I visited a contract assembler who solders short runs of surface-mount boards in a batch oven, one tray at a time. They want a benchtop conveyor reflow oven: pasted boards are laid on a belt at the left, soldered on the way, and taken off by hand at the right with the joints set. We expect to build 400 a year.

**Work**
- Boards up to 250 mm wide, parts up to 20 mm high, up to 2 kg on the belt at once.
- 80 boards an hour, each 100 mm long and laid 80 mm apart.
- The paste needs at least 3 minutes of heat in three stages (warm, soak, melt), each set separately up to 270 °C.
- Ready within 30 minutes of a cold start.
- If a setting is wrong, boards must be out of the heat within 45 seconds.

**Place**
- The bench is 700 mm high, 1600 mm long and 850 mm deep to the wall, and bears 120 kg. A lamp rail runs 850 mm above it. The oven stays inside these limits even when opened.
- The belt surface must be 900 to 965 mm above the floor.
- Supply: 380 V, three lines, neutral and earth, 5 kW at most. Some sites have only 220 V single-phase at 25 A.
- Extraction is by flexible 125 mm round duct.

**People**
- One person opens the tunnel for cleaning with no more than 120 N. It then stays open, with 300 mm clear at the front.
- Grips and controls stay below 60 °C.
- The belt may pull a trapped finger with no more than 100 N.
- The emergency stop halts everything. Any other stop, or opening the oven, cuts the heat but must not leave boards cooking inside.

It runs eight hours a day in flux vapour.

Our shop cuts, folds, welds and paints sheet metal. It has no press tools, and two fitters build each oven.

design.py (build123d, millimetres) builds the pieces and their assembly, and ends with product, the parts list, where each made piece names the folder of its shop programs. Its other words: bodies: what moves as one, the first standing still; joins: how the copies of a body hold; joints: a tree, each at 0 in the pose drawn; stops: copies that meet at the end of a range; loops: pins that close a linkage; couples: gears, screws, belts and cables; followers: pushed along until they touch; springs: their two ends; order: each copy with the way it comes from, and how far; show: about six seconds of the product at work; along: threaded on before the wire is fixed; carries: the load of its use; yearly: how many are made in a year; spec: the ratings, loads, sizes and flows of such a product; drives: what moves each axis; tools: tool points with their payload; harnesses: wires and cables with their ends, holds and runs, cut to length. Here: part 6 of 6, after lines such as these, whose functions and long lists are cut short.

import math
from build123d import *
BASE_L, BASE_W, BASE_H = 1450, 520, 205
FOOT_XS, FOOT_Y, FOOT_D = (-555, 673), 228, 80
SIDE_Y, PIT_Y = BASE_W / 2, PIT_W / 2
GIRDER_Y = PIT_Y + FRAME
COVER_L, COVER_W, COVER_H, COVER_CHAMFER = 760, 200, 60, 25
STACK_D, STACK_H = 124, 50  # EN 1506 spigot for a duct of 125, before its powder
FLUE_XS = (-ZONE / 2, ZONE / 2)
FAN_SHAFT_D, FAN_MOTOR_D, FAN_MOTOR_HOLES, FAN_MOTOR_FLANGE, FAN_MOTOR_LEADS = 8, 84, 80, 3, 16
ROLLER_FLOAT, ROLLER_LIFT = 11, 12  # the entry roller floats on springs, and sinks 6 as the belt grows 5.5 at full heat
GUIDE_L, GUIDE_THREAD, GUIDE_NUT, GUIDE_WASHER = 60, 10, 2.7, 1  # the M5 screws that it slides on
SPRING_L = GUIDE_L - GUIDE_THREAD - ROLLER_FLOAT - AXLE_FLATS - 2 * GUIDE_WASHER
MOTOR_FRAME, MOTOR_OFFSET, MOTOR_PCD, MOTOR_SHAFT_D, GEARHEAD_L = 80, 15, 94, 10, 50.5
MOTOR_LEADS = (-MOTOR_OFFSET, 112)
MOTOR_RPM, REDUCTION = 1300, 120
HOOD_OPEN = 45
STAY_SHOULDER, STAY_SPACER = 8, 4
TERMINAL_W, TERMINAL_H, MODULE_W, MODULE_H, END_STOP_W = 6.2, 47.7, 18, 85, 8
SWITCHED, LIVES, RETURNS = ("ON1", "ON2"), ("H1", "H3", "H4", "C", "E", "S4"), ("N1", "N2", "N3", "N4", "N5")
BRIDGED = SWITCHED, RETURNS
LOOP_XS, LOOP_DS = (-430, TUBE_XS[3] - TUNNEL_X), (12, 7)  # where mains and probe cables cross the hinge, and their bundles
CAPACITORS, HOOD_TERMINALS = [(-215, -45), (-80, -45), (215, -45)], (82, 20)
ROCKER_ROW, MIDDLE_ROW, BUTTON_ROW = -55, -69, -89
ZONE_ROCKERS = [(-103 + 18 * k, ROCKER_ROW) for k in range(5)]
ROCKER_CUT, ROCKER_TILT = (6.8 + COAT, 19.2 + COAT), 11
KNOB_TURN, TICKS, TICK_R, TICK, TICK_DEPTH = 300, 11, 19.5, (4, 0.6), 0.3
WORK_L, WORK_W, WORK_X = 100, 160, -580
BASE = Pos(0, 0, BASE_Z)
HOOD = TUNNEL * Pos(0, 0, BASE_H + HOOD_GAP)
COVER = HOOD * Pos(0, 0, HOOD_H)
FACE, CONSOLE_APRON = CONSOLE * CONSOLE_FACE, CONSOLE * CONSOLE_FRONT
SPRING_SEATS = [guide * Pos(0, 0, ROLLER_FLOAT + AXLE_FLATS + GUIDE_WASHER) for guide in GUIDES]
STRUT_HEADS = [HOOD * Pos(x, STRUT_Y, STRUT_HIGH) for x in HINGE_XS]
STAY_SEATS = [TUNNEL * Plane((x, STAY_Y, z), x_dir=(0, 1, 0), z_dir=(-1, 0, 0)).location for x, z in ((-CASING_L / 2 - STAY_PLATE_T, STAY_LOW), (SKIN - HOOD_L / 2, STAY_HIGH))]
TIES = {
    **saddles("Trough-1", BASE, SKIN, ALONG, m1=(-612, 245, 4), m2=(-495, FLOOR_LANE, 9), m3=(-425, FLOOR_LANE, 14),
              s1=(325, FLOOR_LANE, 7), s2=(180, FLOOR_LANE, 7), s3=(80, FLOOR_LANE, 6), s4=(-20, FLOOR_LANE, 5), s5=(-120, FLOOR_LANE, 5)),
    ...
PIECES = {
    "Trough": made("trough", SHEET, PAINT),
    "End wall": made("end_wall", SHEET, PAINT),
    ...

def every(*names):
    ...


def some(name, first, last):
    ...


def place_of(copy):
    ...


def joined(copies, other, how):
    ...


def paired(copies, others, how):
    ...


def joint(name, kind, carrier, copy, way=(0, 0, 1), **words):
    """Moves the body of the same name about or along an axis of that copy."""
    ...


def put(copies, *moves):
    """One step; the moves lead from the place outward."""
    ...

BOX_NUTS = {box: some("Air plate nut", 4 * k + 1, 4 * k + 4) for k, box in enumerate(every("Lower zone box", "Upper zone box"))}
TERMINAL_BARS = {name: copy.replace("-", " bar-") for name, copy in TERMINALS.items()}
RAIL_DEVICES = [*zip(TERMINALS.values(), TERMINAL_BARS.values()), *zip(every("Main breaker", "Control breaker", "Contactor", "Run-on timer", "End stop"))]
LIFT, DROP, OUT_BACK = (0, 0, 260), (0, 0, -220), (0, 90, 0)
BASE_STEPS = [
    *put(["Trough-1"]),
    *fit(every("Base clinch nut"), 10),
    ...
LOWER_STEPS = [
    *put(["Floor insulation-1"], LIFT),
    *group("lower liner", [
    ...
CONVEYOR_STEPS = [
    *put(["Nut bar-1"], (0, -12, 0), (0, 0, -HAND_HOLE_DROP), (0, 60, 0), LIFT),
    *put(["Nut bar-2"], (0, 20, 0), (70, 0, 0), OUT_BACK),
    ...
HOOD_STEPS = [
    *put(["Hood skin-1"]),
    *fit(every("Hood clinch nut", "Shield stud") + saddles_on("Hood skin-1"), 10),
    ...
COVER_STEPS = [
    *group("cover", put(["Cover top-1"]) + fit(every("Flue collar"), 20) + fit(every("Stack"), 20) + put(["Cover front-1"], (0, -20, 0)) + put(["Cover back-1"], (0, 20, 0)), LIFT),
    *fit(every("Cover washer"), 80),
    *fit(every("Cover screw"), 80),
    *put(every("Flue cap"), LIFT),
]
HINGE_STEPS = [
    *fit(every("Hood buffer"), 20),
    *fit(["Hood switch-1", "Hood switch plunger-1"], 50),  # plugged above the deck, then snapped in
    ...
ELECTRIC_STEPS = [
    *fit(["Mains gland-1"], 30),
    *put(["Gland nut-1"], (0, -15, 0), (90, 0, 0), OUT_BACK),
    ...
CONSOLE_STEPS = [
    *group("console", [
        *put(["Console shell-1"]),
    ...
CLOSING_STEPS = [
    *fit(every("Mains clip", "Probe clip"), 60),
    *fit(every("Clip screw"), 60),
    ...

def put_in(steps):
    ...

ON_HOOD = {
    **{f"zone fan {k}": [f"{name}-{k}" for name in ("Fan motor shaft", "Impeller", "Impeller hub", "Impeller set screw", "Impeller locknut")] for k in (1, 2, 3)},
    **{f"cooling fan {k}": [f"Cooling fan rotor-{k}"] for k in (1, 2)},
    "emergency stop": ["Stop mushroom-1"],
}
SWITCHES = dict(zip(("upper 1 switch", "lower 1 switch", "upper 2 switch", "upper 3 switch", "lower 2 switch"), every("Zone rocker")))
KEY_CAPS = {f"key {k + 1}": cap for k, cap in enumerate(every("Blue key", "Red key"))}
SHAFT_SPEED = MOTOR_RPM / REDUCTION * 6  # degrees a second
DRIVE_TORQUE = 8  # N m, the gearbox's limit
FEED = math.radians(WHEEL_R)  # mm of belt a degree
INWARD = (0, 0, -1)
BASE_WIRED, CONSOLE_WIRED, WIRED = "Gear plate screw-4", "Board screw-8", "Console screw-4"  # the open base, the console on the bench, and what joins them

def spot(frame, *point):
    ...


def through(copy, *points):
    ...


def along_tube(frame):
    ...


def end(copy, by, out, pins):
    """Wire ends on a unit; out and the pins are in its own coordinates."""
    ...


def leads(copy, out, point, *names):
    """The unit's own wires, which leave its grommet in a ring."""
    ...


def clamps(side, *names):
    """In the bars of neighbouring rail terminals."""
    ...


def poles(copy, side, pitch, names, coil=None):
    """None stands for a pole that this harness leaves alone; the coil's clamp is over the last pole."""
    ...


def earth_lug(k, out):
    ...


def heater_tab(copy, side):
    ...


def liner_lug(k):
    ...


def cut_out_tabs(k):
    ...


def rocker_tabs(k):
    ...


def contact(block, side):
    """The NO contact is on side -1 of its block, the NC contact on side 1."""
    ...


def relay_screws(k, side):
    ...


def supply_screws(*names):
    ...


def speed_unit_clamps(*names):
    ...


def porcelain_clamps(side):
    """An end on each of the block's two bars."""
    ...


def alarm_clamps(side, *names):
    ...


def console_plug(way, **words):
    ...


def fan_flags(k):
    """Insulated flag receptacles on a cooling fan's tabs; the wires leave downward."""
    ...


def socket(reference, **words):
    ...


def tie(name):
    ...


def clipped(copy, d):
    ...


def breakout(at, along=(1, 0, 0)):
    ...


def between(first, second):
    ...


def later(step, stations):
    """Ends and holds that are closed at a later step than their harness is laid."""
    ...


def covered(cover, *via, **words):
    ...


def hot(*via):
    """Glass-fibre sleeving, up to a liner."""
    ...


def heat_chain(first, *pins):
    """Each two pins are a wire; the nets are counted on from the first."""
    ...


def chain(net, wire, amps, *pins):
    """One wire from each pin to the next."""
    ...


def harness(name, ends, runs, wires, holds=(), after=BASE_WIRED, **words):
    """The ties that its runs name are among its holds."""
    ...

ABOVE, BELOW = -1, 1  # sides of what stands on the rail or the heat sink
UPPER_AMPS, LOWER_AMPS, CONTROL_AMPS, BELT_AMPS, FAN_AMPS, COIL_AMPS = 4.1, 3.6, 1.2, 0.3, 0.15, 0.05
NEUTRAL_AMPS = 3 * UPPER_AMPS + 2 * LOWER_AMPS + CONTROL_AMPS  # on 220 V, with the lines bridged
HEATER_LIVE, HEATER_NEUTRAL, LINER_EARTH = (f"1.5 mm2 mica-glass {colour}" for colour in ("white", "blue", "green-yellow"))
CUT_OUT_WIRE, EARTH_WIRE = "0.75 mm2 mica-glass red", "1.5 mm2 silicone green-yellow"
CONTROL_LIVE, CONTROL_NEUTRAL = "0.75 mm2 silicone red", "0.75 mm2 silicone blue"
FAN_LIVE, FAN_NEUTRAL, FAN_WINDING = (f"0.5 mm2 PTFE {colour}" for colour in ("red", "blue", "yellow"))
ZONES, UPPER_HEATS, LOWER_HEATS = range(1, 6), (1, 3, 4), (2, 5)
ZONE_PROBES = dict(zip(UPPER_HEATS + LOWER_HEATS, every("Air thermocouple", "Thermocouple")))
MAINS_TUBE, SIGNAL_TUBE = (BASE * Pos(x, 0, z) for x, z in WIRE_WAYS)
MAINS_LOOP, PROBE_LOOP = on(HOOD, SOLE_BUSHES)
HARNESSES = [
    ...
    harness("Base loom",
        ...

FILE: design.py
            runs=[["inlet", 85, "m1", 125, spot(BASE, FOOT_XS[0], 246, 12), "m2", 36, "y1", 36, "m3"],
                  ["control", 95, "m2"], ["contactor", 65, "m2"], ["timer", 70, "y1"], ["switched", 75, "y1"], ["lives", 65, "y1"], ["earths", 70, "m3"], ["returns", 70, "m3"],
                  covered("spiral", "m3", 63, "m4", 119, "m5", 115, "m6"),
                  ["m6", 46, "m7", 51, "y2", 51, "m8", 51, "y3", 51, "m9", 46, "m10", 96, "m11", 138, "m12", 54, "m13"], hot("m13", 110, "neutral 5"), ["m13", 80, "alarm"],
                  ["m6", 150, spot(BASE, -250, 235, 175), "bay fan"], ["m6", 140, spot(BASE, -262, 238, 160), "panel earth"],
                  ["m7", 105, "relay 1"], ["y2", 95, "relay 2"], ["m8", 105, "relay 3"], ["y3", 95, "relay 4"], ["m9", 105, "relay 5"],
                  hot("m7", 47, "cut-out 2"), hot("y2", 62, "heater 2"), hot("y3", 75, "heater 5"), hot("m9", 70, "cut-out 5"), hot("m11", 56, "liner earth"),
                  covered("spiral", "m10", 80, "m14", 85, spot(MAINS_TUBE, 0, 222, 18), "y5"),
                  covered("braid", "y4", 478, *along_tube(MAINS_TUBE), "y5"),
                  ["y4", 44, spot(MAINS_TUBE, 0, -SIDE_Y - 18, 14), "c3", 125, *through("Console bush-2", (0, 0, 0)), "hood switch"], ["y4", 60, "console"],
                  ["y4", 85, "c1", 76, "c2", 55, "speed"], ["c1", 95, "console earth"], ["c1", 60, "plate earth"], ["c2", 65, "supply"]],
            wires=[["N", "inlet.N", "returns.N1", "2.5 mm2 silicone blue", NEUTRAL_AMPS], *chain("N", CONTROL_NEUTRAL, COIL_AMPS, "returns.N2", "timer.A2", "contactor.A2"),
                   *chain("T1", "1.5 mm2 silicone brown", UPPER_AMPS + LOWER_AMPS, "contactor.L1", "relay 1.1", "relay 2.1"),
                   *chain("T2", "1.5 mm2 silicone black", 2 * UPPER_AMPS, "contactor.L2", "relay 3.1", "relay 4.1"),
                   ["T3", "contactor.L3", "relay 5.1", "1.5 mm2 silicone grey", LOWER_AMPS],
                   *[[f"H{k}", f"relay {k}.2", f"lives.H{k}", "1.5 mm2 silicone white", UPPER_AMPS] for k in UPPER_HEATS],
                   *[[f"H{k}", f"relay {k}.2", f"heater {k}.1", HEATER_LIVE, LOWER_AMPS] for k in LOWER_HEATS],
                   ["N", "neutral 5.1", "returns.N5", HEATER_NEUTRAL, LOWER_AMPS],
                   *chain("C", CONTROL_LIVE, CONTROL_AMPS, "control.2", "lives.C", "supply.L"), *chain("E", CONTROL_LIVE, CONTROL_AMPS, "timer.15", "lives.E", "console.1"),
                   ["HOLD", "contactor.8", "console.2", CONTROL_LIVE, COIL_AMPS], *chain("RUN", CONTROL_LIVE, COIL_AMPS, "console.3", "hood switch.1", "timer.B1"),
                   ["S1", "hood switch.2", "alarm.11", CONTROL_LIVE, COIL_AMPS],
                   *heat_chain(2, "alarm.14", "cut-out 5.1", "cut-out 5.2", "cut-out 2.1", "cut-out 2.2", "lives.S4"),
                   ["ON", "switched.ON2", "speed.L", CONTROL_LIVE, BELT_AMPS],
                   *chain("N", CONTROL_NEUTRAL, 0.4, "returns.N4", "supply.N", "speed.N"),
                   ["ON", "switched.ON1", "bay fan.L", CONTROL_LIVE, FAN_AMPS], ["N", "returns.N3", "bay fan.N", CONTROL_NEUTRAL, FAN_AMPS],
                   *chain("PE", EARTH_WIRE, 0, "earths.PE1", "console earth.1", "plate earth.1", "supply.PE"),
                   ["PE", "earths.PE2", "panel earth.1", EARTH_WIRE, 0], ["PE", "earths.PE2", "liner earth.1", LINER_EARTH, 0]]),
    harness("Console loom", after=CONSOLE_WIRED,
            ends={"start": contact("Contact block-1", -1), "off": contact("Contact block-2", 1), "plug": console_plug(1, mates="Base loom.console")},
            runs=[["plug", 48, "k3"], ["k3", 130, "start"], ["k3", 135, "off"]],
            wires=[["E", "plug.1", "start.1", CONTROL_LIVE, COIL_AMPS], *chain("HOLD", CONTROL_LIVE, COIL_AMPS, "plug.2", "start.2", "off.1"),
                   ["RUN", "off.2", "plug.3", CONTROL_LIVE, COIL_AMPS]]),
    harness("Hood loom", after="Earth nut-2",
            ends={"earth": earth_lug(2, (0, 1, 0)), "stop": contact("Stop contact block-1", 1), **{f"cooling {k}": fan_flags(k) for k in (1, 2)},
                  **later("Canopy nut-4", {
                      **{f"{name} {k}": heater_tab(heater, side) for k, heater in zip(UPPER_HEATS, every("Upper heater")) for name, side in (("heater", -1), ("neutral", 1))},
                      "cut-out 1": cut_out_tabs(3), "cut-out 3": cut_out_tabs(4), "cut-out 4": cut_out_tabs(5), "liner earth": liner_lug(2), **porcelain_clamps(1)}),
                  **later(WIRED, {"contactor": poles("Contactor-1", ABOVE, MODULE_W / 2, 4 * [None], "A1"), "timer": poles("Run-on timer-1", ABOVE, MODULE_W / 2, 2 * [None], "A1"),
                                  "switched": clamps(ABOVE, "ON2"), "lives": clamps(ABOVE, *LIVES), "earths": clamps(ABOVE, "PE2"), "returns": clamps(ABOVE, *RETURNS[1:])})},
            holds=later("Clip screw-2", {"clip": clipped("Mains clip-1", LOOP_DS[0])}),
            runs=[["contactor", 72, "clip"], ["timer", 66, "clip"], ["switched", 54, "clip"], ["lives", 50, "clip"], ["earths", 61, "clip"], ["returns", 80, "clip"],
                  covered("braid", "clip", 340, spot(MAINS_LOOP, 0, 3, 0), spot(MAINS_LOOP, 5, 5, 75), spot(MAINS_LOOP, 70, 7, 135), "h1"),
                  covered("braid", "h1", 101, "h2", 101, "h3", 96, "h4", 101, "h5", 101, "h6", 101, "h7", 66, "h8", 100, "e1", 150, "e2", 149, "e3"),
                  ["e3", 122, *through("Shield bush-1", (0, 14, 15), (0, 0, 0)), "stop"],
                  ["h1", 56, "h9", 96, "h10"], hot("h10", 135, "heater 1"), hot("h10", 95, "cut-out 1"), hot("h1", 150, "neutral 1"),
                  hot("h2", 150, "heater 3"), hot("h2", 125, "cut-out 3"), hot("h4", 150, "neutral 3"), hot("h3", 120, "liner earth"),
                  hot("h5", 150, "heater 4"), hot("h5", 135, "cut-out 4"), hot("h7", 150, "neutral 4"),
                  covered("braid", "h5", 360, *through("Cable bush-5", (0, 145, -45), (0, 25, -42), (0, 0, 0), (-20, 15, 24)), "f0"),
                  ["f0", 110, "block ON"], ["f0", 75, "block N"], ["f0", 45, "earth"],
                  covered("sleeve", "e1", 114, "e6", 101, *through("Canopy bush-1", (0, 12, -9), (0, -2, -1)), "e4"),
                  covered("sleeve", "e4", 122, "e5", 66, "cooling 1"), covered("sleeve", "e4", 66, "cooling 2")],
            wires=[*[[f"H{k}", f"lives.H{k}", f"heater {k}.1", HEATER_LIVE, UPPER_AMPS] for k in UPPER_HEATS],
                   *[["N", f"returns.{name}", f"neutral {k}.1", HEATER_NEUTRAL, UPPER_AMPS] for name, k in zip(RETURNS[1:], UPPER_HEATS)],
                   ["C", "lives.C", "stop.1", CONTROL_LIVE, CONTROL_AMPS], *chain("E", CONTROL_LIVE, CONTROL_AMPS, "stop.2", "lives.E", "timer.A1"),
                   *heat_chain(4, "lives.S4", *[f"cut-out {k}.{pin}" for k in UPPER_HEATS for pin in (1, 2)], "contactor.A1"),
                   ["ON", "switched.ON2", "block ON.1", CONTROL_LIVE, 5 * FAN_AMPS], ["N", "returns.N5", "block N.1", CONTROL_NEUTRAL, 5 * FAN_AMPS],
                   ["PE", "earths.PE2", "earth.1", EARTH_WIRE, 0], ["PE", "earth.1", "liner earth.1", LINER_EARTH, 0],
                   *chain("ON", FAN_LIVE, FAN_AMPS, "cooling 1.L", "block ON.2", "cooling 2.L"), *chain("N", FAN_NEUTRAL, FAN_AMPS, "cooling 1.N", "block N.2", "cooling 2.N")]),
    harness("Zone fan loom", after=WIRED,
            ends={**porcelain_clamps(-1),
                  **{f"motor {k}": leads(f"Fan motor-{k}", (0, -1, 0), (0, -FAN_MOTOR_D / 2 - 2, FAN_MOTOR_LEADS), "L", "N", "C1", "C2") for k in (1, 2, 3)},
                  **{f"capacitor {k}": end(f"Run capacitor-{k}", "spade 4.8", (0, 0, 1), {"C1": (-6, 15, 27), "C2": (6, 15, 27)}) for k in (1, 2, 3)}},
            holds={"y1": breakout(spot(COVER, HOOD_TERMINALS[0], -40, 7), (0, -1, 0))},
            runs=[["block N", 55, "y1"], ["block ON", 55, "y1", 73, "f4", 71, "f2", 106, "f6", 111, "f1", 65, "motor 1"], ["f2", 65, "motor 2"], ["y1", 65, "f5", 132, "f3", 65, "motor 3"],
                  ["f1", 90, "capacitor 1"], ["f2", 95, "capacitor 2"], ["f3", 90, "capacitor 3"]],
            wires=[wire for k, pole in ((1, 1), (2, 1), (3, 2)) for wire in (
                ["ON", f"block ON.{pole}", f"motor {k}.L", FAN_LIVE, FAN_AMPS], ["N", f"block N.{pole}", f"motor {k}.N", FAN_NEUTRAL, FAN_AMPS],
                *[[f"M{k}{pin}", f"motor {k}.{pin}", f"capacitor {k}.{pin}", FAN_WINDING, FAN_AMPS] for pin in ("C1", "C2")])]),
    harness("Motor cable", after="Motor plate screw-4",
            ends={**later(BASE_WIRED, {"speed": speed_unit_clamps("U1", "U2", "Z2", "T1", "T2"), "earth": earth_lug(4, (1, 0, 0))}),
                  "motor": leads("Gearmotor-1", (-1, 0, 0), (-MOTOR_FRAME / 2 - 2, *MOTOR_LEADS), "U1", "U2", "Z2", "T1", "T2", "PE")},
            holds=later(BASE_WIRED, {"d1": tie("d1")}),
            runs=[["speed", 95, "d1"], ["earth", 38, "d1"],
                  covered("sleeve", "d1", 58, "d5", 140, *through("Console bush-1", (0, 0, 0)), *through("Tube bush-5", (0, 0, 0)), "d2", 96, "d3", 91, "d4", 90, "motor")],
            wires=[*[[f"M{pin}", f"speed.{pin}", f"motor.{pin}", f"0.5 mm2 silicone {colour}", amps]
                     for pin, colour, amps in (("U1", "black", 0.3), ("U2", "white", 0.3), ("Z2", "red", 0.2), ("T1", "yellow", 0.01), ("T2", "yellow", 0.01))],
                   ["PE", "earth.1", "motor.PE", "0.75 mm2 silicone green-yellow", 0]]),
    harness("Potentiometer lead", after=CONSOLE_WIRED,
            ends={"knob": end("Potentiometer-1", "solder", (0, -1, 0), {str(k): (5 * (k - 2), -19, -3.5) for k in (1, 2, 3)}),
                  "speed": {"on": "Speed unit-1", "by": "JST XH 3", "at": spot(place_of("Speed unit-1"), 0, 0, 44), "out": [0, -1, 0], "row": [1, 0, 0], "after": WIRED}},
            runs=[covered("twisted", "knob", 50, "k1", 71, "k2", 100, "speed")],
            wires=[[f"SET{k}", f"knob.{k}", f"speed.{k}", f"AWG24 {colour}", 0.001] for k, colour in enumerate(("orange", "white", "violet"), 1)]),
    harness("12 V lead", after=WIRED,
            ends={"supply": supply_screws("-V", "+V"), "board": socket("J1")},
            runs=[["supply", 135, "board"]],
            wires=[["+12V", "supply.+V", "board.1", "AWG20 red", 0.25], ["GND", "supply.-V", "board.2", "AWG20 black", 0.25]]),
    harness("Rocker loom", after=CONSOLE_WIRED,
            ends={"board": socket("J4"), **{f"zone {k}": rocker_tabs(k) for k in ZONES}},
            holds={f"y{k}": breakout(spot(FACE, ZONE_ROCKERS[k][0] + 13, ROCKER_ROW - 8, -50)) for k in range(1, 5)},
            runs=[["zone 1", 46, "y1", 19, "y2", 19, "y3", 19, "y4", 30, "board"], ["zone 2", 31, "y1"], ["zone 3", 31, "y2"], ["zone 4", 31, "y3"], ["zone 5", 31, "y4"]],
            wires=[*[[f"OUT{k}", f"board.{2 * k - 1}", f"zone {k}.1", "AWG22 white", 0.01] for k in ZONES],
                   *[[f"SSR{k}", f"zone {k}.2", f"board.{2 * k}", "AWG22 violet", 0.01] for k in ZONES]]),
    harness("Signal loom", after=WIRED,
            ends={"probes": socket("J2", fitted_in_place=True), "outputs": socket("J3"), **{f"relay {k}": relay_screws(k, BELOW) for k in ZONES}, "alarm": alarm_clamps(BELOW, "A1", "A2"),
                  **{f"probe {k}": leads(copy, (0, 0, 1), (0, 0, 40), "+", "-") for k, copy in ZONE_PROBES.items()}},
            holds={"y1": breakout(spot(SIGNAL_TUBE, 0, -SIDE_Y - 10, 0), (0, 1, 0)), "y2": breakout(spot(SIGNAL_TUBE, 0, GIRDER_Y + 8, 0), (0, 1, 0)),
                   "y3": between("s3", "s4"), "y4": between("s4", "s5"), **later("Clip screw-2", {"clip": clipped("Probe clip-1", LOOP_DS[1])})},
            runs=[["probes", 75, "y1"], ["outputs", 100, "y1"], covered("braid", "y1", 476, *along_tube(SIGNAL_TUBE), "y2", dressed=True),
                  ["y2", 105, "s1", 147, "s2", 101, "s3", 51, "y3", 51, "s4", 51, "y4", 51, "s5", 140, "s6", 90, "probe 2"], ["s2", 85, "s7", 125, "probe 5"],
                  ["s3", 55, "relay 5"], ["y3", 50, "relay 4"], ["s4", 55, "relay 3"], ["y4", 50, "relay 2"], ["s5", 55, "relay 1"], ["s1", 65, "alarm"],
                  ["y2", 130, "clip"], covered("braid", "clip", 300, spot(PROBE_LOOP, 0, 0, 0), spot(PROBE_LOOP, 0, -8, 110), spot(PROBE_LOOP, -45, -17, 168), "p1"),
                  ["p1", 141, "p2", 141, "p3", 141, "p4", 125, "p5", 165, "probe 1"], ["p2", 120, "p6", 165, "probe 3"], ["p1", 105, "p7", 165, "probe 4"]],
            cables=[{"kind": "2x0.22 screened thermocouple cable type K, green glass braid", "d": 3, "from": f"probe {k}", "to": "probes",
                     "cores": [[f"TC{k}", "+", str(2 * k - 1), "green", 0], ["GND", "-", str(2 * k), "white", 0]]} for k in ZONES],
            wires=[*[[f"SSR{k}", f"outputs.{k}", f"relay {k}.4", "AWG22 silicone violet", 0.01] for k in ZONES],
                   ["ALARM", "outputs.7", "alarm.A2", "AWG22 silicone grey", 0.03],
                   *chain("V12", "AWG22 silicone orange", 0.08, "outputs.6", "alarm.A1", *[f"relay {k}.3" for k in reversed(ZONES)])]),
]

product = {
    "name": "Benchtop conveyor reflow oven",
    "yearly": 400,
    "pieces": PIECES,
    "bodies": {
        "base": ["Trough-1"],
        "hood": [copy for copy in put_in(HOOD_STEPS + COVER_STEPS) if copy not in sum(ON_HOOD.values(), [])] + every("Hinge hood leaf", "Hood panel", "Hood panel washer", "Hood panel screw")
        + some("Hinge screw", 5, 8) + some("Strut clip", 3, 4) + ["Earth washer-2", "Earth locknut-2", "Earth post washer-4", "Earth post screw-2", "Stay spacer-2", "Stay screw-2"],
        **ON_HOOD,
        "belt drive": ["Gearmotor shaft-1", "Motor key-1", "Slip hub-1", "Motor sprocket-1", "Sprocket set screw-1"],
        "drive shaft": ["Drive shaft-1", "Shaft key-1", "Shaft sprocket-1", "Sprocket set screw-2", *some("Belt wheel", 1, 7), *some("Wheel set screw", 1, 7),
                        *some("Bearing inner ring", 1, 2), *some("Bearing grub screw", 1, 4)],
        "idler shaft": ["Idler shaft-1", *some("Belt wheel", 8, 14), *some("Wheel set screw", 8, 14), *some("Bearing inner ring", 3, 4), *some("Bearing grub screw", 5, 8)],
        "belt tensioner": ["Roller axle-2", *some("Guide washer", 1, 2), *every("Guide sleeve")],
        **{f"return roller {k}": [f"Return roller-{k}"] for k in (1, 2)},
        "board feed": ["Work board-1"],
        **{f"strut {part} {k}": [f"Gas spring {part}-{k}"] for k in (1, 2) for part in ("rod", "tube")},
        "stay": ["Hood stay-1"],
        "bay fan": ["Bay fan rotor-1"],
        "hood switch": ["Hood switch plunger-1"],
        "start button": ["Green button-1"],
        "off button": ["Red button-1"],
        "speed knob": ["Potentiometer shaft-1", "Speed knob-1"],
        **{name: [copy] for name, copy in {**SWITCHES, **KEY_CAPS}.items()},
    },
    "joins": [
        # base: spot and plug welds in the laps, MIG at corners and lugs; the stainless pieces are TIG-welded with 309L, and masked for the powder
        *joined(every("End wall", "Front inner wall", "Rear inner wall", "Foot plate", "Base strut lug") + some("Hinge plate", 1, 2), "Trough-1", "weld"),
        *joined([*every("Cross tube"), "Chamber casing-1", "Take-up lug-1", "Post-5", "Post-7", *some("Bearing weld nut", 1, 2)], "Front inner wall-1", "weld"),
        *joined([*every("Cross tube", "Base strut lug"), "Chamber casing-1", "Take-up lug-2", "Post-6", *some("Post", 8, 10), *some("Bearing weld nut", 3, 4)], "Rear inner wall-1", "weld"),
        *joined([*some("Post", 1, 4), "Rod anchor-1", "Infeed plate-1", "Stay plate-1"], "Chamber casing-1", "weld"),
        *joined([*every("Guard post", "Motor weld nut"), "Stay plate-1"], "Rear inner wall-1", "weld"),
        *paired(every("Tray ledge", "Base strut lug"), every("Front inner wall", "Rear inner wall", "Hinge plate"), "weld"),
        *paired(every("Ledge clinch nut"), sorted(2 * every("Tray ledge")), "press"),
        *paired(every("Foot weld nut"), every("Foot plate"), "weld"),
        *joined([*every("Base clinch nut"), "Earth stud-1"], "Trough-1", "press"),
        *joined(every("Girder clinch nut"), "Rear inner wall-1", "press"),
        *joined(["Hood switch-1", *every("Console bush", "Hood buffer"), *some("Cable bush", 1, 4)], "Trough-1", "snap"),
        *paired(every("Tube bush"), 2 * ["Rear inner wall-1"] + 3 * ["Front inner wall-1"], "snap"),
        *joined([device[0] for device in RAIL_DEVICES], "Rail-1", "snap"),
        *[[bridge, TERMINAL_BARS[name], "press"] for bridge, names in zip(every("Live bridge", "Neutral bridge"), BRIDGED) for name in names],
        *paired(every("Tie saddle"), [sheet for sheet, _, _ in TIES.values()], "weld"),
        *joined([*some("Fan stud", 9, 12), "Earth stud-6"], "Relay panel-1", "press"),
        # liners and impellers: spot and TIG welds
        *joined(every("Lower zone box"), "Lower liner-1", "weld"),  # tight along the outer walls, their corners and the sills
        *[join for box, nuts in BOX_NUTS.items() for join in joined(nuts, box, "weld")],
        *paired(every("Lower heater rest", "Upper heater rest", "Impeller", "Curtain clamp"), every("Lower zone box", "Upper air plate", "Impeller hub", "Mouth frame"), "weld"),
        ["Lead cover-1", "Air baffle-1", "weld"],
        *joined(every("Upper zone box", "Bulkhead", "Partition", "Flue", "Shaft sleeve"), "Upper liner-1", "weld"),
        ["Roof insulation-1", "Upper liner-1", "rests"],
        *[join for plate in every("Lower air plate") for join in joined(every("Support rod"), plate, "rests")],
        *paired(every("Flue cap", "Guide sleeve"), every("Flue") + some("Guide washer", 1, 2), "rests"),
        *paired(every("Flue lagging"), every("Flue"), "press"),  # the knitted sleeves are only stretched on
        # hood, cover and console: TIG at the corners, ground flush
        *joined(every("Hood entry end", "Hood exit end", "Hood beam", "Hood rib", "Hood strut lug", "Shield stud") + some("Hinge plate", 3, 4), "Hood skin-1", "weld"),
        *paired(every("Hood strut lug", "Liner hanger"), some("Hinge plate", 3, 4) + 2 * every("Hood beam"), "weld"),
        *joined([*every("Hood beam"), "Stay plate-2"], "Hood entry end-1", "weld"),
        *joined(every("Hood beam", "Hood rib"), "Hood exit end-1", "weld"),
        *joined([*every("Hood clinch nut", "Deck stud"), "Earth stud-2"], "Hood skin-1", "press"),
        *joined([*every("Pull", "Hood bush"), "Cable bush-5"], "Hood skin-1", "snap"),
        *joined(every("Canopy stud"), "Hood exit end-1", "press"),
        *paired(every("Canopy bush", "Shield bush"), every("Hood exit end", "Stop shield"), "snap"),
        *joined(some("Fan stud", 1, 8), "Canopy-1", "press"),
        *joined(every("Cover front", "Cover back", "Stack", "Flue collar"), "Cover top-1", "weld"),  # stacks and collars tight all round
        *joined(every("Left cheek", "Right cheek", "Display bush", "Board bush"), "Console shell-1", "weld"),
        *joined([*every("Console clinch nut"), "Earth stud-5"], "Console shell-1", "press"),
        *joined(every("Rocker switch"), "Console shell-1", "snap"),
        *joined(every("Key switch", "Display socket"), "Controller board-1", "solder"),
        ["Display header-1", "Display-1", "solder"],
        *joined(every("Gear clinch nut") + some("Earth stud", 3, 4), "Gear plate-1", "press"),
        ["Speed knob-1", "Potentiometer shaft-1", "press"],
    ],
    "joints": [
        joint("hood", "hinge", "base", "Hinge base leaf-1", (-1, 0, 0), range=[0, HOOD_OPEN], holds_by=["Gas spring rod-1", "Gas spring tube-1"]),
        *[joint(f"strut rod {k}", "hinge", "base", f"Gas spring rod-{k}", (-1, 0, 0)) for k in (1, 2)],
        *[joint(f"strut tube {k}", "slide", f"strut rod {k}", f"Gas spring tube-{k}") for k in (1, 2)],
        joint("stay", "hinge", "base", "Hood stay-1"),
        joint("belt drive", "hinge", "base", "Gearmotor shaft-1", INWARD),
        joint("drive shaft", "hinge", "base", "Drive shaft-1", INWARD),
        joint("idler shaft", "hinge", "base", "Idler shaft-1", INWARD),
        joint("belt tensioner", "slide", "base", "Roller axle-2", (0, 1, 0), range=[GUIDE_NUT - ROLLER_FLOAT, ROLLER_LIFT], holds_by="load"),  # the belt bears it against its springs
        *[joint(f"return roller {k}", "hinge", carrier, f"Return roller-{k}", INWARD) for k, carrier in ((1, "base"), (2, "belt tensioner"))],
        joint("board feed", "slide", "base", "Work board-1", (1, 0, 0), range=[0, -2 * WORK_X], loose=True),  # it only lies on the belt
        *[joint(f"zone fan {k}", "hinge", "hood", f"Fan motor shaft-{k}") for k in (1, 2, 3)],
        *[joint(f"cooling fan {k}", "hinge", "hood", f"Cooling fan rotor-{k}") for k in (1, 2)],
        joint("bay fan", "hinge", "base", "Bay fan rotor-1"),
        joint("emergency stop", "slide", "hood", "Stop mushroom-1", INWARD, range=[0, 5], holds_by=["Stop mushroom-1", "Stop body-1"]),  # a twist lets it go
        joint("hood switch", "slide", "base", "Hood switch plunger-1", range=[0, 8], holds_by=["Hood switch plunger-1", "Hood switch-1"]),
        joint("start button", "slide", "base", "Green button-1", INWARD, range=[0, 4], holds_by=["Green button-1", "Button body-1"]),
        joint("off button", "slide", "base", "Red button-1", INWARD, range=[0, 4], holds_by=["Red button-1", "Button body-2"]),
        joint("speed knob", "hinge", "base", "Potentiometer shaft-1", INWARD, range=[0, KNOB_TURN], holds_by=["Potentiometer shaft-1", "Potentiometer-1"]),
        *[joint(name, "hinge", "base", rocker, (0, -1, 0), range=[0, 2 * ROCKER_TILT], holds_by=[rocker, body]) for (name, rocker), body in zip(SWITCHES.items(), every("Rocker switch"))],
        *[joint(name, "slide", "base", cap, INWARD, range=[0, 0.3], holds_by=[cap, body]) for (name, cap), body in zip(KEY_CAPS.items(), every("Key switch"))],
    ],
    "loops": [
        *[{"between": [f"strut tube {k + 1}", "hood"], "at": list(head.position), "axis": [1, 0, 0]} for k, head in enumerate(STRUT_HEADS)],
        {"between": ["stay", "hood"], "type": "slot", "at": spot(STAY_SEATS[1], 0, 0, STAY_SHOULDER / 2), "axis": [1, 0, 0], "along": [0, 0, 1]},  # at the slot's end the screw drops into a hook
    ],
    "stops": [
        {"joint": "hood", "at": 0, "between": ["Hood skin-1", "Hood buffer-1"]},
        {"joint": "hood", "at": HOOD_OPEN, "between": ["Hood stay-1", "Stay screw-2"]},
        {"joint": "belt tensioner", "at": GUIDE_NUT - ROLLER_FLOAT, "between": ["Roller axle-2", "Guide locknut-1"]},
        {"joint": "belt tensioner", "at": ROLLER_LIFT, "between": ["Guide sleeve-1", "Guide washer-3"]},
    ],
    "springs": [{"copy": spring, "from": ["belt tensioner", spot(seat, 0, 0, 0)], "to": ["base", spot(seat, 0, 0, SPRING_L)]} for spring, seat in zip(every("Roller spring"), SPRING_SEATS)],
    "followers": [{"joint": "hood switch", "between": ["Hood switch plunger-1", "Hood skin-1"], "toward": 1}],
    "couples": [
        {"follows": "drive shaft", "drive": "belt drive", "between": ["Shaft sprocket-1", "Motor sprocket-1"], "belt": "Chain-1"},
        *[{"follows": "idler shaft", "drive": "drive shaft", "between": list(pair), "belt": "Wire belt-1"} for pair in zip(some("Belt wheel", 8, 14), some("Belt wheel", 1, 7))],
        *[{"follows": f"return roller {k}", "drive": "drive shaft", "between": [f"Return roller-{k}", "Belt wheel-4"], "belt": "Wire belt-1"} for k in (1, 2)],
    ],
    "drives": [
        {"joint": "belt drive", "by": ["Gearmotor-1", "Gearmotor shaft-1"], "rated": DRIVE_TORQUE, "peak": 10, "speed": SHAFT_SPEED, "brake": False},
        *[{"joint": f"zone fan {k}", "by": [f"Fan motor-{k}", f"Fan motor shaft-{k}"], "rated": 0.11, "peak": 0.16, "speed": 7800, "brake": False} for k in (1, 2, 3)],
        *[{"joint": f"cooling fan {k}", "by": [f"Cooling fan-{k}", f"Cooling fan rotor-{k}"], "rated": 0.01, "peak": 0.015, "speed": 15600, "brake": False} for k in (1, 2)],
        {"joint": "bay fan", "by": ["Bay fan-1", "Bay fan rotor-1"], "rated": 0.005, "peak": 0.008, "speed": 15600, "brake": False},
    ],
    "tools": [{"on": "Wire belt-1", "at": list(place_of("Work board-1").position), "payload_kg": 2}],
    "carries": [{"on": every("Support rod"), "newtons": 30}],  # the belt, full of boards
    "harnesses": HARNESSES,
    "order": BASE_STEPS + LOWER_STEPS + CONVEYOR_STEPS + ELECTRIC_STEPS + HINGE_STEPS + CONSOLE_STEPS + CLOSING_STEPS + put(["Work board-1"], LIFT),
    "show": [
        {"move": {"start button": 4, **dict.fromkeys(SWITCHES, 2 * ROCKER_TILT)}, "seconds": 0.4},
        {"move": {"start button": 0, "speed knob": 240}, "seconds": 0.4},
        {"move": {"belt drive": -WORK_X / FEED, "board feed": -WORK_X, **dict.fromkeys(list(ON_HOOD)[:5], 1800), "bay fan": 1800}, "seconds": 1.6, "steady": True},
        {"move": {"hood": HOOD_OPEN}, "seconds": 1.2},
        {"move": {"hood": 0}, "seconds": 1},
        {"move": {"start button": 4}, "seconds": 0.2},  # the hood switch has dropped the heaters
        {"move": {"start button": 0}, "seconds": 0.2},
        {"move": {"belt drive": -2 * WORK_X / FEED, "board feed": -2 * WORK_X, **dict.fromkeys(list(ON_HOOD)[:5], 3600), "bay fan": 3600}, "seconds": 1.6, "steady": True},
    ],
    "spec": {
        "size": [BASE_L, None, None],
        "grams": 98000,
        "volts": 380, "watts": 4500, "range_c": [20, 300], "rpm": MOTOR_RPM,
        "loads": [{"joint": "belt drive", "newton_metres": DRIVE_TORQUE}],  # the gearbox's limit
        "hot": dict.fromkeys(every("Upper heater", "Lower heater"), 530),
        "mates": [[stack, "round duct 125 spigot", list((place_of(stack) * Pos(0, 0, STACK_H)).position), [0, 0, 1]] for stack in every("Stack")] + [["Wire belt-1", "board line 300"]],
        "wetted": every("Upper liner", "Lower liner", "Upper zone box", "Lower zone box", "Upper air plate", "Lower air plate", "Mouth frame", "Impeller", "Flue", "Flue cap", "Support rod", "Wire belt",
                        "Chamber casing", "Infeed plate", "Air baffle", "Lead cover"),
        "meets": ["hot air", "rosin flux vapour"],
        "flows": [{"of": "air", "bar": 0.0005, "in": list((HOOD * Pos(x, 0, 0)).position), "out": list((COVER * Pos(x, 0, COVER_H + STACK_H - 5)).position)} for x in FLUE_XS],
    },
}
